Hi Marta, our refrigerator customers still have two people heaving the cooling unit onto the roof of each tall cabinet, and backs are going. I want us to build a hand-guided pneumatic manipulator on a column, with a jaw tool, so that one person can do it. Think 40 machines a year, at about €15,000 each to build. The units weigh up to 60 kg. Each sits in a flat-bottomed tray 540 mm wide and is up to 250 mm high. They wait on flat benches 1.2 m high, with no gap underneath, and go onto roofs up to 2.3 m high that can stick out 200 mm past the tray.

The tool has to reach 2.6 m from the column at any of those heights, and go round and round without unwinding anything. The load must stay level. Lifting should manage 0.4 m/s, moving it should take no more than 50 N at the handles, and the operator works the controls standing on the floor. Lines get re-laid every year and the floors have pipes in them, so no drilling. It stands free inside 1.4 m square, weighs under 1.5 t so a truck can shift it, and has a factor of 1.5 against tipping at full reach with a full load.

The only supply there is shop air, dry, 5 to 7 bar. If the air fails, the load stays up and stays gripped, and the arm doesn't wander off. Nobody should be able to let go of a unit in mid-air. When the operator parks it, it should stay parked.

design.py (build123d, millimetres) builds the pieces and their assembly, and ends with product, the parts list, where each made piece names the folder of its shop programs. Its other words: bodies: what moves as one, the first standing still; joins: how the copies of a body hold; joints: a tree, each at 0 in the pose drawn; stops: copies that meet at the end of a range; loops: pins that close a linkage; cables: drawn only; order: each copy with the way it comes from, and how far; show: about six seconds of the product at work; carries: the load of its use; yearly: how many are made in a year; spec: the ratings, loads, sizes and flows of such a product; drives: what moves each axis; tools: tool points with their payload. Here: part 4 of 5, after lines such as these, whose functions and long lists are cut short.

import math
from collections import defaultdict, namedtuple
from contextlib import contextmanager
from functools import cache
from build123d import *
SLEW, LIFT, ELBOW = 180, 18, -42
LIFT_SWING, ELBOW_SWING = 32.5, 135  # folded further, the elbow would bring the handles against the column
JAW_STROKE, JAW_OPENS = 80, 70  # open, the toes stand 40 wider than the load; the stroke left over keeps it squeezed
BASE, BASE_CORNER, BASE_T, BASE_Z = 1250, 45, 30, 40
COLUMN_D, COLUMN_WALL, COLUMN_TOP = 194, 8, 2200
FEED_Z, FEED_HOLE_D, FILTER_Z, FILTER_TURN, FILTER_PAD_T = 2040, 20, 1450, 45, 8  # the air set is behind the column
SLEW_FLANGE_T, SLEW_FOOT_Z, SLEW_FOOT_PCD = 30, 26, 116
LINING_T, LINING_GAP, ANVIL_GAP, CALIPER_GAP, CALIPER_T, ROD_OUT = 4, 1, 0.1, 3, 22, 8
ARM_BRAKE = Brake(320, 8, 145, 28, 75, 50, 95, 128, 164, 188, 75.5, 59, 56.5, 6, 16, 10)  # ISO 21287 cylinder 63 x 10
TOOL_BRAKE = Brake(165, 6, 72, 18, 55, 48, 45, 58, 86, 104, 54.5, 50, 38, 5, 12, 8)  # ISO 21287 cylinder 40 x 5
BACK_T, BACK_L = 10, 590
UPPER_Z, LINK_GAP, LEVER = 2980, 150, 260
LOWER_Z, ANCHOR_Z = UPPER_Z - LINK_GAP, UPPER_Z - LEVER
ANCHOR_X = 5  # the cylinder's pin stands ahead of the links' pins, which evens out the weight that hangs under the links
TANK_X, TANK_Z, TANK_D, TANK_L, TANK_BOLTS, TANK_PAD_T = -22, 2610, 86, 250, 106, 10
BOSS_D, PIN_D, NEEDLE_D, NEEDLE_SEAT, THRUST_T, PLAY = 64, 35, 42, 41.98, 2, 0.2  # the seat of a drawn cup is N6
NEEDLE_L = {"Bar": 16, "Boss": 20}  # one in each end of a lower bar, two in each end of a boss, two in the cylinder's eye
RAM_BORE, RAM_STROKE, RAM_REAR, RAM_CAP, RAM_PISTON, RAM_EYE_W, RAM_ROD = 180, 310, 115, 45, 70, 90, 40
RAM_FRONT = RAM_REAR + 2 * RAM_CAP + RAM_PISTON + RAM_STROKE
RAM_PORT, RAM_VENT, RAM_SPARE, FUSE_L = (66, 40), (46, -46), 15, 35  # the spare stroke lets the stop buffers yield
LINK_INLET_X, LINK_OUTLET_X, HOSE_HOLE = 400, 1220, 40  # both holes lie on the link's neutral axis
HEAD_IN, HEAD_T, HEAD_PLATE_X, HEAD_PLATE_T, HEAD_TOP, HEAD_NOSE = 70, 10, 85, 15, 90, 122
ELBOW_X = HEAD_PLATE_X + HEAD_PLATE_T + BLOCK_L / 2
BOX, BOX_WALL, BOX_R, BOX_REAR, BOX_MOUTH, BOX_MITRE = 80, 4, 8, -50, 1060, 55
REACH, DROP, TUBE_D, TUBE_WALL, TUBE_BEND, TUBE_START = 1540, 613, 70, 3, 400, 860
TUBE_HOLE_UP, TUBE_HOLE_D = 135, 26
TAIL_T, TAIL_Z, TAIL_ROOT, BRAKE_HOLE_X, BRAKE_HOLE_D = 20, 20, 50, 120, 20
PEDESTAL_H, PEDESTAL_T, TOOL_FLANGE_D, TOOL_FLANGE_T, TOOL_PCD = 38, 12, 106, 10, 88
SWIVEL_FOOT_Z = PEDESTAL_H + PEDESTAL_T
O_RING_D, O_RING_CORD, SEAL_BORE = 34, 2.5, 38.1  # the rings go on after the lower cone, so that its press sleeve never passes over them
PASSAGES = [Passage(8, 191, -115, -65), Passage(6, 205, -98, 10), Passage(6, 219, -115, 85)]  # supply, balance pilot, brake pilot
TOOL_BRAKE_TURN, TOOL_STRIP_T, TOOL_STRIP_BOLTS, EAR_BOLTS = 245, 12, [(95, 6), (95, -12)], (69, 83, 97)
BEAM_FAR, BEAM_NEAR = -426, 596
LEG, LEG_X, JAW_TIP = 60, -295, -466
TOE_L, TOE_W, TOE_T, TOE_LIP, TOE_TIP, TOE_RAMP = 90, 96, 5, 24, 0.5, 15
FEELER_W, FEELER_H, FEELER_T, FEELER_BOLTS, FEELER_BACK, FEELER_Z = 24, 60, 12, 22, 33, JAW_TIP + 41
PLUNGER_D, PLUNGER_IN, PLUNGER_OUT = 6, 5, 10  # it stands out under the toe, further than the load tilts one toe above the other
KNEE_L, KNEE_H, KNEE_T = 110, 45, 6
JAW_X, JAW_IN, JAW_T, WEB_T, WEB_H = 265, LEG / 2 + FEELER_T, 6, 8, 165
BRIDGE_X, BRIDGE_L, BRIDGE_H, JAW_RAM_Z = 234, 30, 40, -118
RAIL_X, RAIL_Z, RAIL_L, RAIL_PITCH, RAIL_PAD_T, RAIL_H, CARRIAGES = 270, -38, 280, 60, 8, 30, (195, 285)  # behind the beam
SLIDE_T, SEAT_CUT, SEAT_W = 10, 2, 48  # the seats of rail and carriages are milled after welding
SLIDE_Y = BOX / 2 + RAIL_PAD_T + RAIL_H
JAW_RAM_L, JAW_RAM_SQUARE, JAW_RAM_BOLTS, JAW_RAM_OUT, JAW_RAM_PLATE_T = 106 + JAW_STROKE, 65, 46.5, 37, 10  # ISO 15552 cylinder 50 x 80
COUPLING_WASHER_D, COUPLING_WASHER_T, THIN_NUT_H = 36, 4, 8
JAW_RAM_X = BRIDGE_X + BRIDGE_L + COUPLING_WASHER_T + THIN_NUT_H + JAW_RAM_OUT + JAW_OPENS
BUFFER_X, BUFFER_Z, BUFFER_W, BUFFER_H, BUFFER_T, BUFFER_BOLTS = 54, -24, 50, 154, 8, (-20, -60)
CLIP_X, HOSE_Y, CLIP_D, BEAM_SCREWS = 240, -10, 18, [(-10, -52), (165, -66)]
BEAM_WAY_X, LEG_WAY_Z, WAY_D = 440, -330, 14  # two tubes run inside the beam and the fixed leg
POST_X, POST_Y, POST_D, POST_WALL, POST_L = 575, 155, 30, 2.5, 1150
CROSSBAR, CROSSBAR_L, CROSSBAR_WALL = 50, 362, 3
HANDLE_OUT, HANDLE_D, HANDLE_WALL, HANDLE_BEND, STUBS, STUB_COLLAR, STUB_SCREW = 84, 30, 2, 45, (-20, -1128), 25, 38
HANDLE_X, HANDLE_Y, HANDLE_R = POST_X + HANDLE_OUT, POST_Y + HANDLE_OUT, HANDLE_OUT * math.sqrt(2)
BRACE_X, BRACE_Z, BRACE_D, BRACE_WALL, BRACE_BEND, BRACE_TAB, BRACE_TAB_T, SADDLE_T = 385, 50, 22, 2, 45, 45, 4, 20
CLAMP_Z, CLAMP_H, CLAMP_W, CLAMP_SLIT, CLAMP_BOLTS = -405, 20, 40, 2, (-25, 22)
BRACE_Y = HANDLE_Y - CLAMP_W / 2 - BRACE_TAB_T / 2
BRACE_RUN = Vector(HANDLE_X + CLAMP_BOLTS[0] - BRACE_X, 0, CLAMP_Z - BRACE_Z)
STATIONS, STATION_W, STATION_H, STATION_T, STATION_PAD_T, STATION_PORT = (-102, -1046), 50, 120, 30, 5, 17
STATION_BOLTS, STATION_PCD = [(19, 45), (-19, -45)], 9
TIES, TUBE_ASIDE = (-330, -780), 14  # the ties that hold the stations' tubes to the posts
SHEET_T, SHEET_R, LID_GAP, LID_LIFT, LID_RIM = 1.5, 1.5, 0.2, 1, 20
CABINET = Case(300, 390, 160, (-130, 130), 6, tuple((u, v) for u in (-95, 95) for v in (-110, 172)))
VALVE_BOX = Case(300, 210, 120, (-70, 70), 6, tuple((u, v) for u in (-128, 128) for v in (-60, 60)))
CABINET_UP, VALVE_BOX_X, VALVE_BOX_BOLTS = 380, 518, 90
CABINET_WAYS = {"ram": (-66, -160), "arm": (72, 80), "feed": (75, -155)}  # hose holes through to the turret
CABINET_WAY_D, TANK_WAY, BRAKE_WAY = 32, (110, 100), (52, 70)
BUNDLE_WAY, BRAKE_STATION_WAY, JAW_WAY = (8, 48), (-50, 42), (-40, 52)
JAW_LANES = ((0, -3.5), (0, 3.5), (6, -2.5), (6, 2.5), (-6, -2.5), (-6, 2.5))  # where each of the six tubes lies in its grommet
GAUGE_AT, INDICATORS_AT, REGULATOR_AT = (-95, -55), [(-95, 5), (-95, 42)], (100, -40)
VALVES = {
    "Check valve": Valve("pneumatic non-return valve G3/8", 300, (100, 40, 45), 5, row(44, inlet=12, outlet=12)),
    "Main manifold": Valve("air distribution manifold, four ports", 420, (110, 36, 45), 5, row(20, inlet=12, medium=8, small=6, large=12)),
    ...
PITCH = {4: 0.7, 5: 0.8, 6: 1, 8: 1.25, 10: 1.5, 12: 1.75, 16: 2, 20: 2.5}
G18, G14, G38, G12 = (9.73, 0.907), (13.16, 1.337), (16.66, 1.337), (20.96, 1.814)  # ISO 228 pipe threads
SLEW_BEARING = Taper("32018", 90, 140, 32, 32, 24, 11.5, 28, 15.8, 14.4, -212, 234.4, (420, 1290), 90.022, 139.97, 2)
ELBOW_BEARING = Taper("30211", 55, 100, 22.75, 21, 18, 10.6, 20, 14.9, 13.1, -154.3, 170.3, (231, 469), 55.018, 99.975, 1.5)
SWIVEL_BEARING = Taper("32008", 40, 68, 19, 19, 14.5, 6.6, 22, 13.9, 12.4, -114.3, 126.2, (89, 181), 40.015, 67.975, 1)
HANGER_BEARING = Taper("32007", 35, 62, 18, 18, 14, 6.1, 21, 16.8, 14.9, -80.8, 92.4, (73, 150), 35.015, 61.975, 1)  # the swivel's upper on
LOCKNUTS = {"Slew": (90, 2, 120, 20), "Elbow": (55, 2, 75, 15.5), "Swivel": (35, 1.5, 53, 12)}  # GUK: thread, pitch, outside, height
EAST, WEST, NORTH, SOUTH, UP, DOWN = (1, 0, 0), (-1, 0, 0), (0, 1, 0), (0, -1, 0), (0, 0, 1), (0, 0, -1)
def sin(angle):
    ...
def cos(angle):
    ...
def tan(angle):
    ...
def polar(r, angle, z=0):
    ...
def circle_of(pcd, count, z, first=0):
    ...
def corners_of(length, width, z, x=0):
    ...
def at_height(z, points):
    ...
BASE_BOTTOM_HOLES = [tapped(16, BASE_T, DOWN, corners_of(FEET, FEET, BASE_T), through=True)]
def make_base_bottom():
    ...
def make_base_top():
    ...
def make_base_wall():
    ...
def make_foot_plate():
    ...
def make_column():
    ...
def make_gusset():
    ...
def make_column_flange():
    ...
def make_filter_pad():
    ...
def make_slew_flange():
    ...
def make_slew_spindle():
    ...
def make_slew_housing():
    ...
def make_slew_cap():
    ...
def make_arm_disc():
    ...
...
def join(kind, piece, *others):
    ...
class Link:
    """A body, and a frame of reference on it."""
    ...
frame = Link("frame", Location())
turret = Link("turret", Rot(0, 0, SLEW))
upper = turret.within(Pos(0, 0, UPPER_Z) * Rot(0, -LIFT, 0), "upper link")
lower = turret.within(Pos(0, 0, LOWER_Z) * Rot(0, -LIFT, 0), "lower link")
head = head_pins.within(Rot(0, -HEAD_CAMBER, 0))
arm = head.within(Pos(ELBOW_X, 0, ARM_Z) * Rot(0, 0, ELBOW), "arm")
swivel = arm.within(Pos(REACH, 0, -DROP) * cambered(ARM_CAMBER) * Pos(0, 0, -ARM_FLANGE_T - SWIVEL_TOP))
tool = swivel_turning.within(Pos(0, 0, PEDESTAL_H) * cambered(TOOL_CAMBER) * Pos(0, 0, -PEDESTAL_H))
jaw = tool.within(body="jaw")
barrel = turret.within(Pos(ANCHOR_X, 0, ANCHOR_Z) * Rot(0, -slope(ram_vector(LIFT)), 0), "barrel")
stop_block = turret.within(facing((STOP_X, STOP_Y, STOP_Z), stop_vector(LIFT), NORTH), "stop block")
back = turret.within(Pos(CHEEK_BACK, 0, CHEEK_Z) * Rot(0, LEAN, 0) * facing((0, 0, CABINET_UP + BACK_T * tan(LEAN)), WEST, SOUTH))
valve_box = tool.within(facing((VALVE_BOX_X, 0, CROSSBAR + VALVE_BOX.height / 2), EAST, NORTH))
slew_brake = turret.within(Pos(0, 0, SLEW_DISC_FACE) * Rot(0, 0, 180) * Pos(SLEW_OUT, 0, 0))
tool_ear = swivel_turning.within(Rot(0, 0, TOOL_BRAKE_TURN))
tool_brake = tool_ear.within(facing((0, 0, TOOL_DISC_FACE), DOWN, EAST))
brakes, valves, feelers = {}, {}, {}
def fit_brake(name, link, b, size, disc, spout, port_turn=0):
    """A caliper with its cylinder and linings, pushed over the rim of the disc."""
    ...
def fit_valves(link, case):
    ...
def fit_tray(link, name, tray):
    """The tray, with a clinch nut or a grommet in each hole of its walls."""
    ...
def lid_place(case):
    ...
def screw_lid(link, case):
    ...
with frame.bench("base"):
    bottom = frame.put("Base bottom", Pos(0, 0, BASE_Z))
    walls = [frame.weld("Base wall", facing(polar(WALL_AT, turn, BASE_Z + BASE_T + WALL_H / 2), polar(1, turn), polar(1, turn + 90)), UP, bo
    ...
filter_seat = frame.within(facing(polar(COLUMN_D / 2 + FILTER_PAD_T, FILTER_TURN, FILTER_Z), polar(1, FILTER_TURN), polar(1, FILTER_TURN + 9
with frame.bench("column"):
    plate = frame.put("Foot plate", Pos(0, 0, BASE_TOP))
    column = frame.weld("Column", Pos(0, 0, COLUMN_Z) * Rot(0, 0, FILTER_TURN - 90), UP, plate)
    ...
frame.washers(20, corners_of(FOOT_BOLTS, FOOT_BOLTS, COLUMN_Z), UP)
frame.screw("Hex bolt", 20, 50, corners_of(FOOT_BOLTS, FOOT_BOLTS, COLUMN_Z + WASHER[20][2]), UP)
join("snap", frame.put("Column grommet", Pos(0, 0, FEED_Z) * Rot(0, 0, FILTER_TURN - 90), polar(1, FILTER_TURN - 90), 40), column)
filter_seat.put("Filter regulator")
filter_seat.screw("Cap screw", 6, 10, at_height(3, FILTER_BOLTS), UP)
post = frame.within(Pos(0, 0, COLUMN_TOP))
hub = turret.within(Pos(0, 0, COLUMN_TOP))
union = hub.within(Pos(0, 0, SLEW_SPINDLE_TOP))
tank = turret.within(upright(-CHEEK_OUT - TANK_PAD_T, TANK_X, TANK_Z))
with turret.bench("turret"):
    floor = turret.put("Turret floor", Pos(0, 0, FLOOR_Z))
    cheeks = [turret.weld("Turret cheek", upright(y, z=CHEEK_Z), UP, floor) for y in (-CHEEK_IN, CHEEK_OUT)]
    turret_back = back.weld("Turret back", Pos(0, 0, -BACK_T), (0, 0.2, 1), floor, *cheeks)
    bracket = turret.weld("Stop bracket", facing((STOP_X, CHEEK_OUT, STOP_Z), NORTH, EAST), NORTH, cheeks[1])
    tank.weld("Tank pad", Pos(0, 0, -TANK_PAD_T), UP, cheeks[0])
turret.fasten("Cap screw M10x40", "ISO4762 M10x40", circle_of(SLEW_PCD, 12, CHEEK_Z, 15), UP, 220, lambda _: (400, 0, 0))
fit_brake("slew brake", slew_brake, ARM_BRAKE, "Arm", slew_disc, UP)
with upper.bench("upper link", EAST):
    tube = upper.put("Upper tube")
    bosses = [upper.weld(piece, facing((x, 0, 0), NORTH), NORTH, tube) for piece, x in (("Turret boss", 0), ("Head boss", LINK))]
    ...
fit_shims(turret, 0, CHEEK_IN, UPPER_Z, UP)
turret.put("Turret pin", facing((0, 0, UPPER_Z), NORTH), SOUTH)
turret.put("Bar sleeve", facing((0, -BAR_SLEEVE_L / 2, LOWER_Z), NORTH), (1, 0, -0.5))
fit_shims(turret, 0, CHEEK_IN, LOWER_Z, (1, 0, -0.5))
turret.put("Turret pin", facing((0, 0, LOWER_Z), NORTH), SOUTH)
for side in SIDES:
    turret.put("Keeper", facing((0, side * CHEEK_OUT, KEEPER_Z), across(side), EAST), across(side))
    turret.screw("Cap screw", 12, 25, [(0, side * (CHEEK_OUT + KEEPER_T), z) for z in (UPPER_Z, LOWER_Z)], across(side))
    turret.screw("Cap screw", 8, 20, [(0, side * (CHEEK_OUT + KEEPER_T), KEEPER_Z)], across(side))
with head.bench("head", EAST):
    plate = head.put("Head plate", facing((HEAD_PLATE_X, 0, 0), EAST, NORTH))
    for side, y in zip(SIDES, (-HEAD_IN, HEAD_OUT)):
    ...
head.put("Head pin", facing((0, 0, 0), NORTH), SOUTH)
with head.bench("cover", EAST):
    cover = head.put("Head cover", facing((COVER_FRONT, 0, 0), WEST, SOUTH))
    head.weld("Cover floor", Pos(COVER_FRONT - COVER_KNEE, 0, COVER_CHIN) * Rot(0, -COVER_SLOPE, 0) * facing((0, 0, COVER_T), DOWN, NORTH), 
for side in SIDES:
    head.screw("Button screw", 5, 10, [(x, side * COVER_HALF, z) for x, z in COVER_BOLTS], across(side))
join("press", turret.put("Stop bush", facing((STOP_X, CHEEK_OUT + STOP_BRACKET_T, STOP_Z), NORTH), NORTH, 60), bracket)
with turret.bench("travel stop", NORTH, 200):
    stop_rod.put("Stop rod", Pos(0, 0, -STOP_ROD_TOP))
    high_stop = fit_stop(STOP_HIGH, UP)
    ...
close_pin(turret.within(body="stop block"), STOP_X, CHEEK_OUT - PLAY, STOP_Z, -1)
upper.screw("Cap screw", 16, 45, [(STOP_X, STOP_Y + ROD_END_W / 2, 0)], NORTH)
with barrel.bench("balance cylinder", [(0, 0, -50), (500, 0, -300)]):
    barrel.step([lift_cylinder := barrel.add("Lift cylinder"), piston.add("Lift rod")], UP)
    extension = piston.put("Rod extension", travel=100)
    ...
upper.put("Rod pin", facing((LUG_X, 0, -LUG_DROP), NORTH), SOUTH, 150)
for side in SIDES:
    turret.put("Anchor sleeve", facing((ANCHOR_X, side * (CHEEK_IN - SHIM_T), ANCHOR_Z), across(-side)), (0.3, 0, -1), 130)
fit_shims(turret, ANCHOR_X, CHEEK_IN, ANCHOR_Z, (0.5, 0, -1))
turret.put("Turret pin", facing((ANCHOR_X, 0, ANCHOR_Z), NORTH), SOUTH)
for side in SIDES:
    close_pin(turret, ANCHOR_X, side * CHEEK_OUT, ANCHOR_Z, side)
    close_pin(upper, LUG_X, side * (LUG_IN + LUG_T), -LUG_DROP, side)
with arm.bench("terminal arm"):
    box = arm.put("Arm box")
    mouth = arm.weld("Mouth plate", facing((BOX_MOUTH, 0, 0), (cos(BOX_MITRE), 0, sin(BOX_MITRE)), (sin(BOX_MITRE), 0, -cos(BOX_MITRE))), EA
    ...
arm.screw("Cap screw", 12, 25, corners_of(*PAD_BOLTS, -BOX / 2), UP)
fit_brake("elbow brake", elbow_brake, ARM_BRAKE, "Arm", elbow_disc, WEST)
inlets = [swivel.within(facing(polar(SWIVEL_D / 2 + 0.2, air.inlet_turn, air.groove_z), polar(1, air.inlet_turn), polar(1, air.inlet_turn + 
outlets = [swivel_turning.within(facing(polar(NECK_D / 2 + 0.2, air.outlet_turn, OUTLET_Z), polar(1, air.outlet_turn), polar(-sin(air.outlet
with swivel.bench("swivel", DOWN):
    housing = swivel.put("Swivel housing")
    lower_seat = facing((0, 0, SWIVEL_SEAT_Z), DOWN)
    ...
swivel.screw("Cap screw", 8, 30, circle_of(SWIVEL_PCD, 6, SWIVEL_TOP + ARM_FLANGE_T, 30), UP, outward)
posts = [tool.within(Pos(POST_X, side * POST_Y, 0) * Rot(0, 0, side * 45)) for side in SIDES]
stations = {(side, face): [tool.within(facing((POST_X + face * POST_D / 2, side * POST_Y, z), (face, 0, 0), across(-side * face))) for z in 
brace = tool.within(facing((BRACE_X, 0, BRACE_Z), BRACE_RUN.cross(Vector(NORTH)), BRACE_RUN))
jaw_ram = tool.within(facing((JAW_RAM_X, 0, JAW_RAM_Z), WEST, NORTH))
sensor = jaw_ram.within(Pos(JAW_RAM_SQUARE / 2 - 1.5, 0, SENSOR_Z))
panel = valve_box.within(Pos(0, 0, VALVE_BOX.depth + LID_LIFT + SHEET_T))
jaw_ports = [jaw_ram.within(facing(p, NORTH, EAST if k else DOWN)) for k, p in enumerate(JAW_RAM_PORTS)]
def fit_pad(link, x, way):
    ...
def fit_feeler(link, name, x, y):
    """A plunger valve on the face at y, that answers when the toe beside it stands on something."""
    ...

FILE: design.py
with tool.bench("tool", DOWN):
    beam = tool.put("Beam")
    for x, way in ((BEAM_FAR, WEST), (BEAM_NEAR, EAST)):
        tool.weld("Box cap", facing((x, 0, -BOX / 2), way, NORTH), way, beam)
    pedestal = tool.weld("Pedestal", Location(), UP, beam)
    tool_ear.weld("Pedestal flange", Pos(0, 0, PEDESTAL_H), UP, pedestal)
    leg = tool.weld("Fixed leg", Pos(LEG_X - LEG / 2, 0, JAW_TIP), DOWN, beam)
    for y in (LEG / 2 - BOX_R, BOX_R + KNEE_T - LEG / 2):
        tool.weld("Knee", upright(y, LEG_X, -BOX), (1, 0, -1), beam, leg)
    tool.weld("Toe", Pos(LEG_X, 0, JAW_TIP - TOE_T), DOWN, leg)
    rail = tool.within(facing((RAIL_X, BOX / 2 + RAIL_PAD_T, RAIL_Z), NORTH, EAST))
    rail.weld("Rail pad", Pos(0, 0, -RAIL_PAD_T), UP, beam)
    tool.weld("Cylinder plate", facing((JAW_RAM_X + JAW_RAM_L, 0, JAW_RAM_Z), EAST, NORTH), DOWN, beam)
    crossbar = tool.weld("Crossbar", Pos(POST_X, 0, CROSSBAR / 2), UP, beam)
    post_copies = {}
    for side, post in zip(SIDES, posts):
        tool.weld("Crossbar cap", facing((POST_X, side * CROSSBAR_L / 2, CROSSBAR / 2), across(side), EAST), across(side), crossbar)
        post_copies[side] = post.weld("Post", Location(), DOWN, crossbar)
        for z in STUBS:
            post.weld("Handle stub", facing((0, 0, z), EAST, DOWN), EAST, post_copies[side], travel=80)
    for (side, _), pair in stations.items():
        for station in pair:
            station.weld("Station pad", Location(), UP, post_copies[side], travel=60)
    saddle = tool.weld("Saddle", upright(BOX / 2 - BOX_R, BRACE_X, BRACE_Z), UP, beam)
    brace_tube = tool.weld("Brace", tool.frame.inverse() * brace.frame, UP, saddle, travel=700)
    for side in SIDES:
        cap = brace.weld("Brace cap", facing((BRACE_LEG, side * BRACE_Y, 0), EAST), across(side), brace_tube, travel=60)
        brace.weld("Brace tab", upright(side * BRACE_Y + BRACE_TAB_T / 2, BRACE_RUN.length), across(side), cap, travel=60)

    for side, post in zip(SIDES, posts):
        join("press", post.put("Post plug", Pos(0, 0, -POST_L), DOWN, 60), post_copies[side])
        handle = post.put("Handle", way=EAST)
        post.screw("Button screw", 5, 12, [(STUB_SCREW, HANDLE_D / 2, z) for z in STUBS], NORTH)
        clamp = tool.within(Pos(HANDLE_X, side * HANDLE_Y, CLAMP_Z))
        for piece, half, way in (("Clamp cap", -side, [(0, 0, -40), (0, -side * 60, 0)]), ("Clamp body", side, across(side))):
            join("clamp", clamp.put(piece, facing((0, 0, 0), (0, 0, half), EAST), way, 60), handle)
        clamp.screw("Cap screw", 5, 40, [(x, -side * (CLAMP_W / 2 + tab), 0) for x, tab in zip(CLAMP_BOLTS, (BRACE_TAB_T, 0))], across(-side))
    for station in (s for pair in stations.values() for s in pair):
        station.step([station.add("Station", Pos(0, 0, STATION_PAD_T)), *[station.add("Button", Pos(*p, STATION_PAD_T + STATION_T)) for p in BUTTONS]], UP, 60)
        station.screw("Cap screw", 4, 35, at_height(STATION_PAD_T + STATION_T, STATION_BOLTS), UP)

    fit_pad(tool, LEG_X, EAST)
    fit_feeler(tool, "far feeler", LEG_X - FEELER_BACK, LEG / 2)
    tool.screw("Cap screw", 4, 16, [(LEG_X - FEELER_BACK, LEG / 2 + FEELER_T, z) for z in FEELER_SPOTS], NORTH)
    for spot, wall in (((LEG_X - FEELER_BACK, LEG / 2, LEG_WAY_Z), leg), ((BEAM_WAY_X, BOX / 2, -BOX / 2), beam)):
        join("snap", tool.put("Beam grommet", facing(spot, SOUTH), NORTH, 30), wall)
    tool.screw("Button screw", 4, 6, [(x, -BOX / 2, z) for x, z in BEAM_SCREWS], SOUTH)
    rail.put("Rail")
    rail.screw("Cap screw", 5, 16, at_height(9, RAIL_BOLTS), UP)
    for x in CARRIAGES[::-1]:
        rail.within(body="jaw").put("Carriage", Pos(x - RAIL_X, 0, 0), WEST)
    tool.step([jaw_cylinder := jaw_ram.add("Jaw cylinder"), jaw_ram.within(body="jaw").add("Jaw rod", Pos(0, 0, JAW_OPENS))], [(-6, 0, 0), (0, 0, -200)])
    jaw_ram.screw("Cap screw", 8, 20, corners_of(JAW_RAM_BOLTS, JAW_RAM_BOLTS, -JAW_RAM_L - JAW_RAM_PLATE_T), DOWN)
    join("clamp", sensor.put("Grip sensor", way=EAST, travel=60), jaw_cylinder)
    for port, piece in zip(jaw_ports, ("Plain elbow", "Jaw elbow")):
        port.put(piece, travel=40)
    coupling = jaw.within(facing((BRIDGE_X + BRIDGE_L, 0, JAW_RAM_Z), WEST, UP))
    coupling.thin_nuts(16, [(0, 0, -COUPLING_WASHER_T - THIN_NUT_H)], UP, 60, "x1.5")
    coupling.put("Coupling washer", Pos(0, 0, -COUPLING_WASHER_T), UP, 60)
    with jaw.bench("sliding jaw", [(-40, 0, 0), (0, 0, -300)]):
        bridge = jaw.put("Jaw bridge", Pos(BRIDGE_X + BRIDGE_L / 2, 0, JAW_RAM_Z))
        jaw_cheeks = [jaw.weld("Jaw cheek", upright(y), across(side), bridge) for side, y in zip(SIDES, (-JAW_IN, JAW_IN + JAW_T))]
        web = jaw.weld("Jaw web", facing((JAW_X, 0, JAW_TIP), EAST, NORTH), WEST, *jaw_cheeks)
        jaw.weld("Toe", Pos(JAW_X, 0, JAW_TIP - TOE_T) * Rot(0, 0, 180), DOWN, web, *jaw_cheeks)
        spacer = jaw.weld("Jaw spacer", Pos(BRIDGE_X + BRIDGE_L / 2, JAW_IN + JAW_T + JAW_SPACER_L / 2, JAW_RAM_Z), NORTH, jaw_cheeks[1])
        jaw.weld("Slide plate", upright(SLIDE_Y + SLIDE_T), NORTH, spacer)
        fit_pad(jaw, JAW_X, WEST)
        fit_feeler(jaw, "near feeler", JAW_X + FEELER_BACK, -JAW_IN)
        jaw.screw("Button screw", 4, 25, [(JAW_X + FEELER_BACK, -JAW_IN - JAW_T, z) for z in FEELER_SPOTS], SOUTH)
        jaw.nuts(4, [(JAW_X + FEELER_BACK, FEELER_T - JAW_IN, z) for z in FEELER_SPOTS], NORTH, 20)
    jaw.screw("Cap screw", 5, 16, [(x, SLIDE_Y + SLIDE_T, z) for x, z in SLIDE_BOLTS], NORTH)
    coupling.put("Rod coupling", travel=60)
    tool.put("Side buffer", upright(-BOX / 2, BUFFER_X, BUFFER_Z), SOUTH)
    tool.screw("Countersunk screw", 4, 12, [(BUFFER_X, 0.1 - BOX / 2 - BUFFER_T, z) for z in BUFFER_BOLTS], SOUTH)
    tool.put("Hose clip", Pos(CLIP_X, HOSE_Y, 0), UP, 60)
    tool.screw("Button screw", 4, 6, [(*CLIP_BOLT, 1.8)], UP)

    with tool.bench("valve box"):
        fit_tray(valve_box, "Valve box", VALVE_BOX_TRAY)
        valve_box.put("Valve plate", Pos(0, 0, SHEET_T))
        valve_box.screw("Button screw", 5, 8, at_height(0, VALVE_BOX.plate_bolts), DOWN)
        fit_valves(valve_box, VALVE_BOX)
        with valve_box.bench("panel"):
            valve_box.put("Valve box lid", lid_place(VALVE_BOX))
            gauge = [panel.add("Gauge", Pos(*GAUGE_AT, 0)), panel.add("Gauge dial", Pos(*GAUGE_AT, 11))]
            panel.step(gauge, UP, 60)
            join("press", *gauge)
            for spot in INDICATORS_AT:
                panel.put("Indicator", Pos(*spot, 0), UP, 60)
            for spot in (GAUGE_AT, *INDICATORS_AT):
                panel.put("Panel nut", facing((*spot, -SHEET_T), DOWN), DOWN, 60)
            regulator = panel.put("Load regulator", Pos(*REGULATOR_AT, 0), DOWN, 80)
            panel.put("Panel nut", Pos(*REGULATOR_AT, 0), UP, 60)
            join("press", panel.put("Regulator knob", Pos(*REGULATOR_AT, 0), UP, 60), regulator)
        screw_lid(valve_box, VALVE_BOX)
    tool.fasten("Cap screw M6x10", "ISO4762 M6x10", [(POST_X, side * VALVE_BOX_BOLTS, CROSSBAR - CROSSBAR_WALL) for side in SIDES], DOWN, 80)
tool_ear.screw("Hex bolt", 8, 30, circle_of(TOOL_PCD, 6, SWIVEL_FOOT_Z + TOOL_FLANGE_T, 30), UP, outward)
for air, outlet in zip(PASSAGES, outlets):
    outlet.put(f"Elbow {air.tube}", travel=60)
fit_brake("swivel brake", tool_brake, TOOL_BRAKE, "Tool", tool_disc, EAST, 180)
tool_ear.put("Tool strip", upright(-TOOL_BRAKE.width / 2), SOUTH, 100)
strip_face = -TOOL_BRAKE.width / 2 - TOOL_STRIP_T
tool_ear.washers(6, [(x, strip_face, z) for x, z in TOOL_STRIP_SLOTS + TOOL_STRIP_FEET], SOUTH)
tool_ear.screw("Cap screw", 6, 25, [(x, strip_face - WASHER[6][2], z) for x, z in TOOL_STRIP_SLOTS + TOOL_STRIP_FEET], SOUTH)

# Cabinet and reservoir
with back.bench("cabinet"):
    fit_tray(back, "Cabinet", CABINET_TRAY)
back.put("Cabinet plate", Pos(0, 0, SHEET_T))
back.screw("Cap screw", 8, 16, at_height(SHEET_T + CABINET.plate_t, CABINET.plate_bolts), UP)
for way in CABINET_WAYS.values():
    join("snap", back.put("Grommet 32", facing((*way, SHEET_T + CABINET.plate_t), DOWN), UP, 60), turret_back)
fit_valves(back, CABINET)
back.put("Cabinet lid", lid_place(CABINET))
screw_lid(back, CABINET)
tank.put("Reservoir")
tank.screw("Cap screw", 6, 14, [(0, side * TANK_BOLTS / 2, 5) for side in SIDES], UP)
tank.put("Drain cock", facing(DRAIN_AT, SOUTH, EAST), SOUTH, 40)
for side, piece in zip(SIDES, ("Long tie", "Short tie")):
    for z in TIES:
        tie = tool.add(piece, Pos(POST_X, side * POST_Y, z) * Rot(0, 0, -side * 45))
        benches[-1].append({"put": [tie], "in_place": "tied"})
        join("tie", tie, post_copies[side])


# ---------------------------------------------------------------- air lines

BEND = 3.6  # radius of a bend, in tube diameters


def hose(d, corners):
    """A polyurethane tube along those corners, each rounded."""
    legs = [b.at - a.at for a, b in zip(corners, corners[1:])]
    ways = [leg.normalized() for leg in legs]
    halves = [0, *[a.get_angle(b) / 2 for a, b in zip(ways, ways[1:])], 0]
    reaches = [BEND * d * tan(half) for half in halves]
    spare = [(leg.length - a - b) / max(1, p.free + q.free) for leg, a, b, p, q in zip(legs, reaches, reaches[1:], corners, corners[1:])]
    through = [(corners[0].body, corners[0].at, ways[0])]
    for k, (body, p, free) in enumerate(corners[1:-1], 1):
        a, b, half, reach = ways[k - 1], ways[k], halves[k], reaches[k] + free * min(spare[k - 1], spare[k])
        crown = p + (b - a).normalized() * (reach * tan(half / 2)) if half > 0.5 else p
        arc = [(p - a * reach, a), (crown, (a + b).normalized()), (p + b * reach, b)]
        through += [(body, q, way) for q, way in arc if (q - through[-1][1]).dot(way) > 2]
    through.append((corners[-1].body, corners[-1].at, ways[-1]))
    cables.append({"d": d, "finish": "black plastic", "through": [[body, rounded(p), rounded(way)] for body, p, way in through]})


def beside(corners, offset):
    """The corners of a tube that runs at that offset beside a line."""
    ways = [(b.at - a.at).normalized() for a, b in zip(corners, corners[1:])]
    offset, out = Vector(offset), []
    for corner, a, b in zip(corners, ways[:1] + ways, ways + ways[-1:]):
        out.append(corner._replace(at=corner.at + offset - a * (offset.dot(b) / (1 + a.dot(b)))))
        offset -= (a + b) * (offset.dot(b) / (1 + a.dot(b)))
    return out


def port(name, height):
    """From the bottom of a valve's port up to a corner at that height in its case."""
    role, mouth = name.split(".")
    case, seat, valve = valves[role]
    x, y, _ = valve.ports[mouth]
    return seat.run((x, y, valve.size[2] - 10), (x, y, height - (case.frame.inverse() * seat.frame).position.Z))


def connect(first, second, height):
    """A tube from port to port, that crosses its case at that height, clear of the others."""
    role, mouth = first.split(".")
    hose(valves[role][2].ports[mouth][2], port(first, height) + port(second, height)[::-1])


def through_back(way, height, offset=(0, 0)):
    """From a corner in the cabinet out through one of the holes in its back."""
    spot = Vector(CABINET_WAYS[way]) + offset
    return back.run(spot + (0, 0, height), spot - (0, 0, BACK_T + 8))


def behind_panel(spot, depth, height):
    return panel.run((*spot, depth + 10)) + valve_box.run((*spot, height))


def regulator_port(name, height):
    return behind_panel([a + b for a, b in zip(REGULATOR_AT, REGULATOR_PORTS[name])], REGULATOR_BACK, height)


def elbow_mouth(link, out):
    return link.run((8, 0, FITTING_AXIS), (FITTING_REACH + out, 0, FITTING_AXIS))


def straight_mouth(link, out):
    return link.run((0, 0, 6), (0, 0, FITTING_H + out))


# Supply: filter, column, slew spindle, rotary union, cabinet
FEED_RISE, FEED_BACK = FEED_Z - FILTER_Z, -COLUMN_D / 2 - FILTER_PAD_T
hose(12, filter_seat.run((FILTER_OUTLET[0] + 15, 0, FILTER_OUTLET[2]), (-125, 0, FILTER_OUTLET[2])) + filter_seat.loop((-190, FEED_RISE / 2, FEED_BACK))
     + filter_seat.run((-175, FEED_RISE, FEED_BACK), (0, FEED_RISE, FEED_BACK)) + frame.run((0, 0, COLUMN_TOP + SLEW_FOOT_Z - 6)))
hose(12, union.run((0, -6, UNION_PORT[2]), (0, -CABINET_WAYS["feed"][0], UNION_PORT[2])) + back.run((*CABINET_WAYS["feed"], -95), (*CABINET_WAYS["feed"], 142)) + port("check.inlet", 142)[::-1])

# Cabinet, safety: while the reservoir stands above the switch's setting, the safety valve feeds the machine, and after the delay the blocking valve opens
connect("check.outlet", "supply.inlet", 110)
connect("supply.large", "safety.inlet", 100)
connect("supply.small", "switch.inlet", 79)
connect("switch.outlet", "alive.a", 74)
connect("alive.b", "safety.pilot", 95)
connect("alive.c", "delay.inlet", 65)
connect("safety.run", "main.inlet", 110)
connect("safety.stop", "park.a", 84)
connect("park.outlet", "brakes.a", 93)
hose(8, port("supply.medium", 121) + back.run((TANK_WAY[0], 35 - CABINET.height / 2, TANK_WAY[1]), (TANK_WAY[0], -260, TANK_WAY[1]))
     + tank.run((-TANK_L / 2 - 70, -70, TANK_AXIS), (-TANK_L / 2 - 70, 0, TANK_AXIS), (15 - TANK_L / 2, 0, TANK_AXIS)))
hose(6, port("brakes.b", 76) + back.run((BRAKE_WAY[0], 28 - CABINET.height / 2, BRAKE_WAY[1]), (BRAKE_WAY[0], -260, BRAKE_WAY[1])) + elbow_mouth(brakes["slew brake"]["port"], 10)[::-1])

# Cabinet, balance: the shuttle valve hands the higher of the empty and the loaded pilot pressure to the relay, which fills the cylinder
connect("main.large", "relay.inlet", 125)
connect("main.small", "empty.inlet", 79)
connect("empty.outlet", "balance.a", 139)
connect("balance.outlet", "relay.pilot", 76)
for d, source, height, offset in ((12, "relay.outlet", 100, 3), (4, "delay.outlet", 51, -6)):  # both hang in a loop under the cylinder's pin
    spout = Vector(BLOCKING_PORTS[d])
    hose(d, port(source, height) + through_back("ram", height, (0, -offset)) + turret.loop((ANCHOR_X + RAM_REAR - spout.Z - 10, RAM_PORT[0], ANCHOR_Z - 105 - offset))
         + blocking.run(spout + (0, 3, 0), spout - (0, 15, 0)))

# Supply, balance pilot and brake pilot run side by side inside the upper link, the elbow spindle and the terminal arm; the elbow brake's line goes with them as far as the arm.
# They hang in a bow behind the link's inlet and wind in an S through the head, which gives them the slack for the whole lift.
LANE = -CABINET_WAYS["arm"][0]
link_line = (back.run((*CABINET_WAYS["arm"], -BACK_T - 8)) + turret.run((30, LANE, LOWER_Z + 62)) + upper.loop((240, LANE - 4, -150))
             + upper.run((LINK_INLET_X - 28, LANE - 18, 0), (LINK_INLET_X + 42, 0, 0), (LINK_OUTLET_X - 42, 0, 0), (LINK_OUTLET_X + 32, LANE - 22, 0), (LINK_OUTLET_X + 75, LANE - 10, -80))
             + head.loop((-10, 85, -100)) + head.run((HEAD_PLATE_X, -30, -118), (ELBOW_X, 0, -104)) + arm.run((0, 0, 0), (BRAKE_HOLE_X, 0, 0)))
arm_line = (arm.run(*[(REACH - TUBE_BEND + TUBE_BEND * sin(turn), 0, TUBE_BEND * (cos(turn) - 1)) for turn in range(0, 91, 15)], (REACH, 0, TUBE_HOLE_UP - DROP), (REACH - 68, 0, TUBE_HOLE_UP - DROP))
            + swivel.loop((-62, -72, 340)))
lanes = [polar(5.1, turn) for turn in (270, 0, 180, 90)]
supply, pilot, parking, elbow_line = (beside(link_line + arm_line, back.way(lane)) for lane in lanes)
for d, source, height, lane, line, inlet in zip((8, 6, 6), ("main.medium", "balance.b", "park.b"), (130, 82, 83), lanes, (supply, pilot, parking), inlets):
    hose(d, port(source, height) + through_back("arm", height, lane)[:1] + line + straight_mouth(inlet, 32)[::-1])
hose(6, port("brakes.c", 85) + through_back("arm", 85, lanes[3])[:1] + elbow_line[:len(link_line) - 1]
     + arm.run((BRAKE_HOLE_X, -6, 0), (BRAKE_HOLE_X, -95, 0)) + elbow_mouth(brakes["elbow brake"]["port"], 29)[::-1])

# The three, and the swivel brake's own line, follow the beam to the valve box
BOX_SIDE = VALVE_BOX.width / 2
beam_line = (tool.loop((98, HOSE_Y, 45), (150, HOSE_Y, CLIP_D / 2 + 2)) + tool.run((CLIP_X, HOSE_Y, CLIP_D / 2 + 2), (BRACE_X + 20, HOSE_Y, CLIP_D / 2 + 2)) + tool.loop((505, -180, 92))
             + valve_box.run((-BOX_SIDE - 48, *BUNDLE_WAY), (18 - BOX_SIDE, *BUNDLE_WAY)))
normal = (beam_line[1].at - beam_line[0].at).cross(Vector(NORTH)).normalized()
strands = [beside(beam_line, Vector(NORTH) * a + normal * b) for a, b in ((-4.6, 0), (0.6, 5.4), (5.6, 0), (0.6, -5.4))]
hose(8, elbow_mouth(outlets[0], 16) + strands[0] + port("manifold.inlet", 90)[::-1])
hose(6, elbow_mouth(outlets[1], 18) + strands[1] + port("load.outlet", 63)[::-1])
hose(6, elbow_mouth(outlets[2], 16) + strands[2] + port("braked.a", 71)[::-1])
hose(6, elbow_mouth(brakes["swivel brake"]["port"], 12) + tool.loop((92, -32, 48)) + strands[3][1:] + port("braked.b", 81)[::-1])

# Valve box, brakes
connect("manifold.brake", "brake.inlet", 85)
connect("brake.outlet", "braked.c", 60)
hose(4, port("braked.d", 76) + behind_panel(INDICATORS_AT[0], PANEL_BACK, 76)[::-1])

# Valve box, grip: the jaw moves only while both hands press. It holds a load when its other side has exhausted and the grip sensor finds it at the load's width;
# that signal, through the gate, keeps it closed and gives the loaded balance.
# The threshold sensor lies between the cylinder and the throttle that sets the closing speed, so it feels the back pressure for as long as the jaw moves.
connect("manifold.jaw", "jaw.inlet", 58)
connect("grip.outlet", "hold.a", 53)
connect("hold.outlet", "jaw.grip", 92)
connect("jaw.open", "throttle.inlet", 115)
connect("throttle.outlet", "threshold.a", 70)
connect("manifold.sensing", "threshold.inlet", 47)
connect("held.b", "gate.inlet", 49)
connect("gate.outlet", "loaded.a", 49)
connect("loaded.b", "hold.b", 58)
connect("loaded.c", "load.pilot", 50)
hose(4, port("loaded.d", 49) + behind_panel(INDICATORS_AT[1], PANEL_BACK, 49)[::-1])
hose(4, port("manifold.regulator", 67) + regulator_port("in", 67)[::-1])
hose(4, port("load.inlet", 71) + regulator_port("out", 71)[::-1])
hose(4, regulator_port("gauge", 72) + behind_panel(GAUGE_AT, PANEL_BACK, 72)[::-1])

# Valve box, release: while a load is held, the signal must pass both feelers. Then it shuts the gate, the balance falls to empty within 1 s, and after 2 s the jaw opens.
connect("release.outlet", "asked.a", 63)
connect("asked.b", "selector.free", 83)
connect("held.c", "selector.pilot", 53)
connect("seated.b", "selector.seated", 88)
connect("seated.c", "gate.pilot", 50)
connect("selector.outlet", "timer.inlet", 61)
connect("timer.outlet", "jaw.release", 50)

# Six tubes bow from the far side of the box to the back of the beam, and part there for cylinder, grip sensor and feelers; the near feeler's two hang in a loop for the jaw's stroke
jaw_line = (valve_box.run((BOX_SIDE - 18, *JAW_WAY), (BOX_SIDE + 42, *JAW_WAY)) + tool.loop((VALVE_BOX_X - 15, 185, 75)) + tool.run((BEAM_WAY_X, 78, 55), (BEAM_WAY_X, 78, -5)))
opening, closing, to_sensor, from_sensor, to_feelers, from_feelers = (beside(jaw_line, valve_box.way((0, a, b))) for a, b in JAW_LANES)
hose(6, port("threshold.b", 68) + opening + tool.loop((BEAM_WAY_X + 50, 78, JAW_RAM_Z - 60)) + elbow_mouth(jaw_ports[0], 75)[::-1])
hose(6, port("jaw.close", 86) + closing + tool.loop((BEAM_WAY_X + 60, 100, JAW_RAM_Z)) + elbow_mouth(jaw_ports[1], 45)[::-1])
for source, height, line, spot in zip(("threshold.outlet", "held.a"), (65, 64), (to_sensor, from_sensor), SENSOR_PORTS):
    hose(4, port(source, height) + line + sensor.run(Vector(spot) - (10, 0, 0), Vector(spot) + (18, 0, 0))[::-1])
far_lines, near_lines = [], []
for side, spot in zip(SIDES, FEELER_PORTS):
    x, z = LEG_X - FEELER_BACK - side * 2.1, side * 2.1 - BOX / 2
    far_lines.append(tool.run((BEAM_WAY_X, 62, z), (BEAM_WAY_X, 0, z), (x, 0, z), (x, 0, LEG_WAY_Z), (x, 52, LEG_WAY_Z)) + feelers["far feeler"][1].run(Vector(spot) + (0, 20, 0), Vector(spot) - (0, 8, 0)))
    near_lines.append(tool.run((BEAM_WAY_X + 30, 70 + side * 3, JAW_RAM_Z - 70)) + tool.loop((BEAM_WAY_X + 25, side * 5, JAW_TIP + 70))
                      + feelers["near feeler"][1].run(Vector(spot) + (-40, 105, 8 + side * 4), Vector(spot) + (0, 70, 0), Vector(spot) - (0, 8, 0)))
hose(4, port("asked.c", 58) + to_feelers[:-1] + far_lines[1])
hose(4, far_lines[0][::-1] + near_lines[0])
hose(4, port("seated.a", 55) + from_feelers + near_lines[1])

# Three tubes go down the post for each pair of stations: air, and the signal of each button. A lower button's signal comes up through the exhaust port of the upper one.
STATION_LINES = {(-1, 1): (("manifold.left", 106), ("grip.a", 86), ("release.a", 48)),
                 (1, 1): (("manifold.right", 55), ("grip.b", 90), ("release.b", 50)),
                 (-1, -1): (("manifold.parking", 113), ("brake.on", 48), ("brake.off", 100))}
for (side, face), (high, low) in stations.items():
    on_tool = Link(tool.body, tool.frame.inverse() * high.frame)
    middle = Vector(on_tool.point((STATION_PORT, 0, STATION_PAD_T + STATION_T / 2))) - (0, 0, STATIONS[0])
    hug, top, bottom = Vector(POST_X + face * TUBE_ASIDE, side * (POST_Y - face * TUBE_ASIDE)), STATIONS[0] + STATION_H / 2, STATIONS[0] - STATION_H / 2
    for (source, height), (x, z, _) in zip(STATION_LINES[side, face], circle_of(STATION_PCD, 3, 0)):
        apart = Vector(on_tool.way((x, 0, z)))
        mouth, close = middle + apart, apart * 0.53
        if face > 0:
            way = tool.run(middle + close + (0, 0, CROSSBAR + 20), middle + close + (0, 0, 10))
        else:
            way = beside(valve_box.run((18 - BOX_SIDE, *BRAKE_STATION_WAY), (-BOX_SIDE - 34, *BRAKE_STATION_WAY)) + tool.run(middle + (0, -22, 20), middle + (0, 0, -12)), close.rotate(Axis.X, -90))[:-1]
        hose(4, port(source, height) + way + tool.run(mouth + (0, 0, top + 22), mouth + (0, 0, top - 8)))
        hose(4, tool.run(mouth + (0, 0, bottom + 8), mouth + (0, 0, bottom - 30), hug + close + (0, 0, bottom - 110), hug + close + (0, 0, STATIONS[1] + 170),
                         mouth + (0, 0, STATIONS[1] + 90), mouth + (0, 0, STATIONS[1] + STATION_H / 2 - 8)))


# ---------------------------------------------------------------- product

S235, S355, C45, CRMO, DC01, ALU = "mild steel S235", "structural steel S355", "steel C45", "alloy steel 42CrMo4", "steel DC01", "aluminium 6061-T6"
STEEL, HARD, LIGHT, RUBBER = "steel", "bearing steel 100Cr6", "aluminium", "rubber NBR"
ORANGE, BLACK, GREY, ZINC = "#e8480f paint", "black paint", "#cfd0c8 paint", "zinc steel"
MADE = {
    (S235, BLACK): "Base bottom, Base wall, Base top, Filter pad, Handle",
    (S355, BLACK): "Foot plate, Column, Gusset, Column flange, Rod extension",
    (S355, ORANGE): "Slew flange, Slew housing, Slew cap, Turret floor, Turret cheek, Turret back, Stop bracket, Tank pad, Upper tube, Tube cap, Turret boss, Head boss, Stop boss, Rod lug, "
                    "Lower bar, Bar tie, Stop block, Head cheek, Head plate, Arm box, Mouth plate, Box cap, Arm pad, Arm tail, Arm tube, Beam, Pedestal, Pedestal flange, Fixed leg, Knee, Toe, "
                    "Jaw cheek, Jaw web, Jaw bridge, Jaw spacer, Slide plate, Rail pad, Cylinder plate, Crossbar, Post, Handle stub, Brace",
    (S235, ORANGE): "Crossbar cap, Brace cap, Brace tab, Saddle, Station pad",
    (CRMO, ZINC): "Slew spindle, Elbow spindle",
    (C45, ZINC): "Swivel spindle, Arm shoe, Tool shoe, Stop peg, Stop rod, Rod coupling",
    (S355, "bright steel"): "Arm flange",
    (C45, "nickel"): "Swivel housing",
    (S355, ZINC): "Arm disc, Elbow disc, Tool disc, Slew strip, Elbow strip, Tool strip, Keeper, Pin washer, Stop washer, Coupling washer, Elbow block",
    (S235, ZINC): "Bar sleeve, Anchor sleeve, Head sleeve, Cabinet plate, Pad plate",
    (HARD, "ground steel"): "Turret pin, Head pin, Lower pin, Rod pin",
    ("phosphor bronze", "bronze"): "Thrust washer",
    (ALU, "anodised aluminium"): "Arm caliper, Tool caliper, Clamp cap, Clamp body, Valve plate",
    (DC01, ZINC): "Head cover, Cover floor",
    (DC01, GREY): "Cabinet, Cabinet lid, Valve box, Valve box lid",
    (RUBBER, "black rubber"): "Jaw pad",  # rubber sheet
    ("acetal (POM)", "#b5a878 plastic"): "Side buffer",
}

def thread(male, size, start, way, length):
    d, pitch = size if isinstance(size, tuple) else (size, PITCH[size])
    return {"male": male, "d": d, "pitch": pitch, "from": rounded(start), "to": rounded(Vector(start) + Vector(way) * length)}


def bought(name, material, finish, grams, *threads):
    return {"bought": name, "material": material, "finish": finish, "grams": grams, **({"threads": list(threads)} if threads else {})}


ORIGIN = (0, 0, 0)
LIFT_RAM, JAW_RAM = "low-friction round-body air cylinder 180 x 310, rear eye 42, rod M36 x 2, 15 kN at 6 bar", "ISO air cylinder 50 x 80, magnetic piston, 1178 N at 6 bar"
GUIDE, FOOT, UNION = "profile rail and two carriages 20, standard, 280 long, 17.8 kN", "swivel machine foot M16, 80 mm pad, rated 800 kg", "rotary air union G3/8, one passage, 10 bar"
ROD_END, STATION = "ball joint rod end, 16 mm bore, inside thread M16, 28 kN", "pneumatic push-button station, two 3/2 valves with ported exhausts, 4 mm tubes"
GAUGE, REGULATOR, PANEL_THREAD = "panel pressure gauge 40, 0 to 10 bar", "precision air regulator, 0 to 6 bar, push-in ports, panel thread M22 x 1.5", (22, 1.5)
FEELER = f"3/2 overtravel plunger valve, normally shut, opens at 1.5 of {PLUNGER_OUT} mm stroke, 4 mm tubes"
pieces = {name: {"folder": name.lower().replace(" ", "_"), "material": material, "finish": finish} for (material, finish), names in MADE.items() for name in names.split(", ")}
pieces["Base bottom"]["threads"] = [thread(False, 16, p, DOWN, BASE_T) for p in BASE_BOTTOM_HOLES[0].places]
pieces["Rod coupling"]["threads"] = [thread(False, (16, 1.5), ORIGIN, UP, COUPLING_L + COUPLING_HEAD)]
pieces |= standard
pieces |= {name: bought(valve.kind, LIGHT, "aluminium", valve.grams) for name, valve in VALVES.items()}
for name, b in (("Slew", SLEW_BEARING), ("Elbow", ELBOW_BEARING), ("Swivel", SWIVEL_BEARING), ("Hanger", HANGER_BEARING)):
    for ring, grams in zip(("cup", "cone"), b.grams):
        pieces[f"{name} bearing {ring}"] = bought(f"taper roller bearing {b.code}, {b.bore} x {b.outside} x {b.width}", HARD, "ground steel", grams)
for name, length in NEEDLE_L.items():
    kind = f"drawn cup needle bearing HK{PIN_D}{length}, {PIN_D} x {NEEDLE_D} x {length}"
    pieces[name + " needle cup"] = bought(kind, "case-hardened sheet steel", "bright steel", round(1.21 * length, 1))
    pieces[name + " needle cage"] = bought(kind, HARD + " needles in a steel cage", "bright steel", round(0.99 * length, 1))
for name, b, bore, stroke, grams in (("Arm", ARM_BRAKE, 63, 10, (680, 80)), ("Tool", TOOL_BRAKE, 40, 5, (290, 35))):
    kind = f"compact air cylinder {bore} x {stroke}, spring return, inside thread M{b.stud}"
    pieces[name + " brake cylinder"] = bought(kind, LIGHT, "aluminium", grams[0], thread(False, G18, (0, b.square / 2, b.length - BRAKE_PORT_Z), SOUTH, 7.5))
    pieces[name + " brake rod"] = bought(kind, "stainless steel", "stainless steel", grams[1], thread(False, b.stud, (0, 0, -ROD_OUT), UP, 14))
    pieces[name + " lining"] = bought(f"brake lining disc {b.lining} x {LINING_T}", "phenolic laminate", "dark grey plastic", 4)
for name, kind, size in (("Fitting 6", "push-in fitting R1/8, 6 mm tube", G18), ("Fitting 8", "push-in fitting R1/8, 8 mm tube", G18), ("Feed fitting", "push-in fitting G1/2, 12 mm tube", G12),
                         ("Elbow 6", "push-in elbow R1/8, 6 mm tube", G18), ("Elbow 8", "push-in elbow R1/8, 8 mm tube", G18),
                         ("Plain elbow", "push-in elbow G1/4, 6 mm tube", G14), ("Jaw elbow", "push-in elbow G1/4 with exhaust flow control, 6 mm tube", G14)):
    pieces[name] = bought(kind + ", 10 bar", "brass", "nickel", 20, thread(True, size, ORIGIN, DOWN, 6))
for (name, (d, pitch, _, height)), grams in zip(LOCKNUTS.items(), (690, 230, 105)):
    pieces[name + " locknut"] = bought(f"self-locking slotted nut GUK M{d} x {pitch}", STEEL, ZINC, grams, thread(False, (d, pitch), ORIGIN, UP, height))
pieces |= {
    "Foot stud": bought(FOOT, STEEL, ZINC, 185, thread(True, 16, (0, 0, FOOT_H), UP, 80)),
    "Foot base": bought(FOOT, "PA6", "black plastic", 30),
    "Filter regulator": bought("lockable shut-off valve and filter regulator G1/2 with gauge, 40 um", LIGHT, "dark grey plastic", 1100),
    "Slew seal": bought("rotary shaft seal 110 x 140 x 12, type A, nbr", RUBBER, "black rubber", 140),
    "Elbow top seal": bought("rotary shaft seal 75 x 100 x 10, type A, nbr", RUBBER, "black rubber", 70),
    "Elbow bottom seal": bought("rotary shaft seal 50 x 100 x 10, type A, nbr", RUBBER, "black rubber", 95),
    "Swivel seal": bought("rotary shaft seal 50 x 68 x 8, type A, nbr", RUBBER, "black rubber", 28),
    "O ring": {"bought": f"ORING {O_RING_D}x{O_RING_CORD}"},
    "Grease nipple": bought("grease nipple M6, DIN 71412 A, straight", ZINC, ZINC, 3.1, thread(True, 6, ORIGIN, DOWN, 5.5)),
    "Shim 35": bought("shim ring 35 x 45 x 1, steel, DIN 988", STEEL, "bright steel", 5),
    "Shim 30": bought("shim ring 30 x 42 x 1, steel, DIN 988", STEEL, "bright steel", 5),
    "Union stem": bought(UNION, STEEL, "nickel", 90, thread(True, G38, ORIGIN, DOWN, 10)),
    "Union body": bought(UNION, LIGHT, "aluminium", 130),
    "Union gasket": bought("self-adhesive foam ring 44 x 30 x 6, EPDM", "foam", "black rubber", 1),
    "Peg sleeve": bought("rubber buffer sleeve 70 x 25 for a 30 mm peg, 80 Shore A", RUBBER, "black rubber", 95),
    "Stop buffer": bought("polyurethane spring 63 x 25 for a 16 mm rod, 90 Shore A, 22 kN at 7.5 mm", "rubber", "black rubber", 88),
    "Lift cylinder": bought(LIFT_RAM, LIGHT, "anodised aluminium", 11400, thread(False, G38, (RAM_REAR, *RAM_PORT), EAST, 14), thread(False, G38, (RAM_FRONT, *RAM_VENT), WEST, 14)),
    "Vent silencer": bought("sintered bronze silencer G3/8", "bronze", "bronze", 28, thread(True, G38, ORIGIN, DOWN, 8)),
    "Lift rod": bought(LIFT_RAM, "chromed steel C45", "chrome", 7100, thread(True, (36, 2), ORIGIN, UP, 50)),
    "Burst valve": bought("hose-burst valve G3/8, shuts at 1000 l/min out of the cylinder", "brass", "nickel", 90, thread(True, G38, ORIGIN, DOWN, 11), thread(False, G38, (0, 0, FUSE_L), DOWN, 12)),
    "Blocking valve": bought("air-piloted blocking valve G3/8 with manual bleed, 12 mm tube", "brass", "nickel", 230, thread(True, G38, ORIGIN, DOWN, 11)),
    "Rod bush": bought("flanged composite bush 30 x 34 x 16, flange 42", "steel with bronze and PTFE lining", "tin-plated steel", 31),
    "Stop bush": bought("flanged composite bush 30 x 34 x 26, flange 42", "steel with bronze and PTFE lining", "tin-plated steel", 46),
    "Rod end": bought(ROD_END, STEEL, ZINC, 157, thread(False, 16, (0, 0, -ROD_END_L), UP, 28)),
    "Rod end ball": bought(ROD_END, HARD, "chrome", 53),
    "Rail": bought(GUIDE, HARD, "ground steel", 620),
    "Carriage": bought(GUIDE, HARD, "ground steel", 300, *[thread(False, 5, p, DOWN, 7) for p in corners_of(*CARRIAGE_BOLTS, RAIL_H)]),
    "Jaw cylinder": bought(JAW_RAM, LIGHT, "dark grey paint", 1080, *[thread(False, 8, p, UP, 16) for p in corners_of(JAW_RAM_BOLTS, JAW_RAM_BOLTS, -JAW_RAM_L)],
                           *[thread(False, G14, p, SOUTH, 10) for p in JAW_RAM_PORTS]),
    "Jaw rod": bought(JAW_RAM, "chromed steel C45", "chrome", 565, thread(True, (16, 1.5), (0, 0, JAW_RAM_OUT), UP, 32)),
    "Grip sensor": bought("pneumatic cylinder switch 3/2, magnetic, 4 mm tubes, with slot clamp", "PA6", "black plastic", 12),
    "Feeler": bought(FEELER, "PA6", "black plastic", 20),
    "Feeler plunger": bought(FEELER, "stainless steel", "stainless steel", 7),
    "Short tie": bought("cable tie 160 x 4.8", "PA6", "black plastic", 1),
    "Long tie": bought("cable tie 200 x 4.8", "PA6", "black plastic", 1),
    "Post plug": bought("rubber push-in end plug for a tube of 30 x 2.5", RUBBER, "black rubber", 9),
    "Hose clip": bought("cushioned hose clip for an 18 mm bundle, one M4 screw", STEEL, ZINC, 9),
    "Grommet 14": bought("open hose grommet, 14 mm hole, 10 mm bore", RUBBER, "black rubber", 1),
    "Grommet 20": bought("open hose grommet, 20 mm hole, 15 mm bore, 4 mm wall", RUBBER, "black rubber", 3),
    "Arm grommet": bought("open hose grommet, 26 mm hole, 20 mm bore, 3 mm wall", RUBBER, "black rubber", 3),
    "Link grommet": bought("open hose grommet, 40 mm hole, 35 mm bore, 6 mm wall", RUBBER, "black rubber", 5),
    "Column grommet": bought("open hose grommet, 20 mm hole, 15 mm bore, 8 mm wall", RUBBER, "black rubber", 3),
    "Beam grommet": bought("open hose grommet, 14 mm hole, 10 mm bore, 4 mm wall", RUBBER, "black rubber", 1),
    "Grommet 32": bought("open hose grommet, 32 mm hole, 25 mm bore, for a thick wall", RUBBER, "black rubber", 9),
    "Grommet 25": bought("open hose grommet, 25 mm hole, 19 mm bore", RUBBER, "black rubber", 3),
    "Station": bought(STATION, "PC", "#dcdcd6 plastic", 170),
    "Button": bought(STATION, "PA6", "black plastic", 8),
    "Gauge": bought(GAUGE, STEEL, "black paint", 70, thread(True, PANEL_THREAD, ORIGIN, DOWN, 20)),
    "Gauge dial": bought(GAUGE, LIGHT, "white paint", 2),
    "Indicator": bought("pneumatic pressure indicator 22 mm, green", "PA6", "#23402a plastic", 15, thread(True, PANEL_THREAD, ORIGIN, DOWN, 20)),
    "Load regulator": bought(REGULATOR, LIGHT, "aluminium", 160, thread(True, PANEL_THREAD, (0, 0, -SHEET_T), UP, 9.5)),
    "Regulator knob": bought("lobed knob 50 for a splined 10 mm spindle", "PA6", "black plastic", 25),
    "Panel nut": bought("slotted round panel nut M22x1.5, 28 wide, 3.5 thick, brass", "brass", "nickel", 6, thread(False, PANEL_THREAD, ORIGIN, UP, 3.5)),
    "Reservoir": bought("compressed air reservoir 1 litre with foot, 16 bar", STEEL, "black paint", 1500, thread(False, G18, DRAIN_AT, NORTH, 7.5)),
    "Drain cock": bought("drain cock R1/8 with wing screw, 16 bar", "brass", "nickel", 20, thread(True, G18, ORIGIN, DOWN, 6)),
}


def joint(name, kind, on, moves, link, at, axis, **more):
    return {"name": name, "type": kind, "on": on, "moves": moves, "at": link.point(at), "axis": link.way(axis), **more}


def over_lift(value):
    """The range of a joint that follows the lift, from its value as drawn."""
    values = [value(LIFT_SWING * k / 20) - value(LIFT) for k in range(-20, 21)]
    return [round(min(values) - 0.05, 2), round(max(values) + 0.05, 2)]


def piston_force(bore, bar):
    return round(math.pi / 4 * bore ** 2 * bar / 10)


LIFT_RANGE, ELBOW_RANGE = [-LIFT_SWING - LIFT, LIFT_SWING - LIFT], [-ELBOW_SWING - ELBOW, ELBOW_SWING - ELBOW]
LEVERAGE = (LEVER * ram_vector(0).X + ANCHOR_X * ram_vector(0).Z) / ram_vector(0).length / 1000  # metres, with the links level, where the load asks most
# The empty arm balances at 3.3 bar and the rated load at 4.5, so that the lowest supply still carries it; the operator's hand does the speeding up.
WORKING_BAR, MOST_BAR, PAYLOAD = 6, 7, 60


def copies(name, piece):
    return [place * piece for place in places[name]]


if __name__ == "__main__":
    assembly = Compound(children=[
        *copies("Base bottom", make_base_bottom()),  # Base bottom
        *copies("Base wall", make_base_wall()),  # Base wall
        *copies("Base top", make_base_top()),  # Base top
        *copies("Foot stud", make_foot_stud()),  # Foot stud
        *copies("Foot base", make_foot_base()),  # Foot base
        *copies("Nut M16", make_nut(16, NUT_H[16])),  # Nut M16
        *copies("Foot plate", make_foot_plate()),  # Foot plate
        *copies("Column", make_column()),  # Column
        *copies("Gusset", make_gusset()),  # Gusset
        *copies("Column flange", make_column_flange()),  # Column flange
        *copies("Filter pad", make_filter_pad()),  # Filter pad
        *copies("Washer M20", make_washer(20)),  # Washer M20
        *copies("Hex bolt M20x50", make_hex_bolt(20, 50)),  # Hex bolt M20x50
        *copies("Column grommet", make_tube_grommet(FEED_HOLE_D, 15, COLUMN_D, COLUMN_WALL)),  # Column grommet
        *copies("Filter regulator", make_filter_regulator()),  # Filter regulator
        *copies("Cap screw M6x10", make_cap_screw(6, 10)),  # Cap screw M6x10
        *copies("Slew flange", make_slew_flange()),  # Slew flange
        *copies("Slew spindle", make_slew_spindle()),  # Slew spindle
        *copies("Cap screw M12x50", make_cap_screw(12, 50)),  # Cap screw M12x50
        *copies("Feed fitting", make_straight_fitting(G12[0], 12)),  # Feed fitting
        *copies("Cap screw M16x70", make_cap_screw(16, 70)),  # Cap screw M16x70
        *copies("Washer M16", make_washer(16)),  # Washer M16
        *copies("Arm disc", make_arm_disc()),  # Arm disc
        *copies("Countersunk screw M8x20", make_countersunk_screw(8, 20)),  # Countersunk screw M8x20
        *copies("Slew housing", make_slew_housing()),  # Slew housing
        *copies("Grease nipple", make_grease_nipple()),  # Grease nipple
        *copies("Slew bearing cup", make_taper_cup(SLEW_BEARING)),  # Slew bearing cup
        *copies("Slew bearing cone", make_taper_cone(SLEW_BEARING)),  # Slew bearing cone
        *copies("Slew seal", make_shaft_seal(110, SLEW_BEARING.outside, 12)),  # Slew seal
        *copies("Slew locknut", make_slotted_nut("Slew")),  # Slew locknut
        *copies("Slew cap", make_slew_cap()),  # Slew cap
        *copies("Union gasket", make_union_gasket()),  # Union gasket
        *copies("Cap screw M5x16", make_cap_screw(5, 16)),  # Cap screw M5x16
        *copies("Union stem", make_union_stem()),  # Union stem
        *copies("Union body", make_union_body()),  # Union body
        *copies("Turret floor", make_turret_floor()),  # Turret floor
        *copies("Turret cheek", make_turret_cheek()),  # Turret cheek
        *copies("Turret back", make_turret_back()),  # Turret back
        *copies("Stop bracket", make_stop_bracket()),  # Stop bracket
        *copies("Tank pad", make_tank_pad()),  # Tank pad
        *copies("Cap screw M10x40", make_cap_screw(10, 40)),  # Cap screw M10x40
        *copies("Arm caliper", make_arm_caliper()),  # Arm caliper
        *copies("Arm lining", make_lining(ARM_BRAKE)),  # Arm lining
        *copies("Arm brake cylinder", make_brake_cylinder(ARM_BRAKE)),  # Arm brake cylinder
        *copies("Arm brake rod", make_brake_rod(ARM_BRAKE)),  # Arm brake rod
        *copies("Arm shoe", make_arm_shoe()),  # Arm shoe
        *copies("Cap screw M6x70", make_cap_screw(6, 70)),  # Cap screw M6x70
        *copies("Elbow 6", make_elbow_fitting(G18[0], 6)),  # Elbow 6
        *copies("Slew strip", make_slew_strip()),  # Slew strip
        *copies("Washer M8", make_washer(8)),  # Washer M8
        *copies("Cap screw M8x30", make_cap_screw(8, 30)),  # Cap screw M8x30
        *copies("Upper tube", make_upper_tube()),  # Upper tube
        *copies("Turret boss", make_turret_boss()),  # Turret boss
        *copies("Head boss", make_head_boss()),  # Head boss
        *copies("Stop boss", make_stop_boss()),  # Stop boss
        *copies("Tube cap", make_tube_cap()),  # Tube cap
        *copies("Rod lug", make_rod_lug()),  # Rod lug
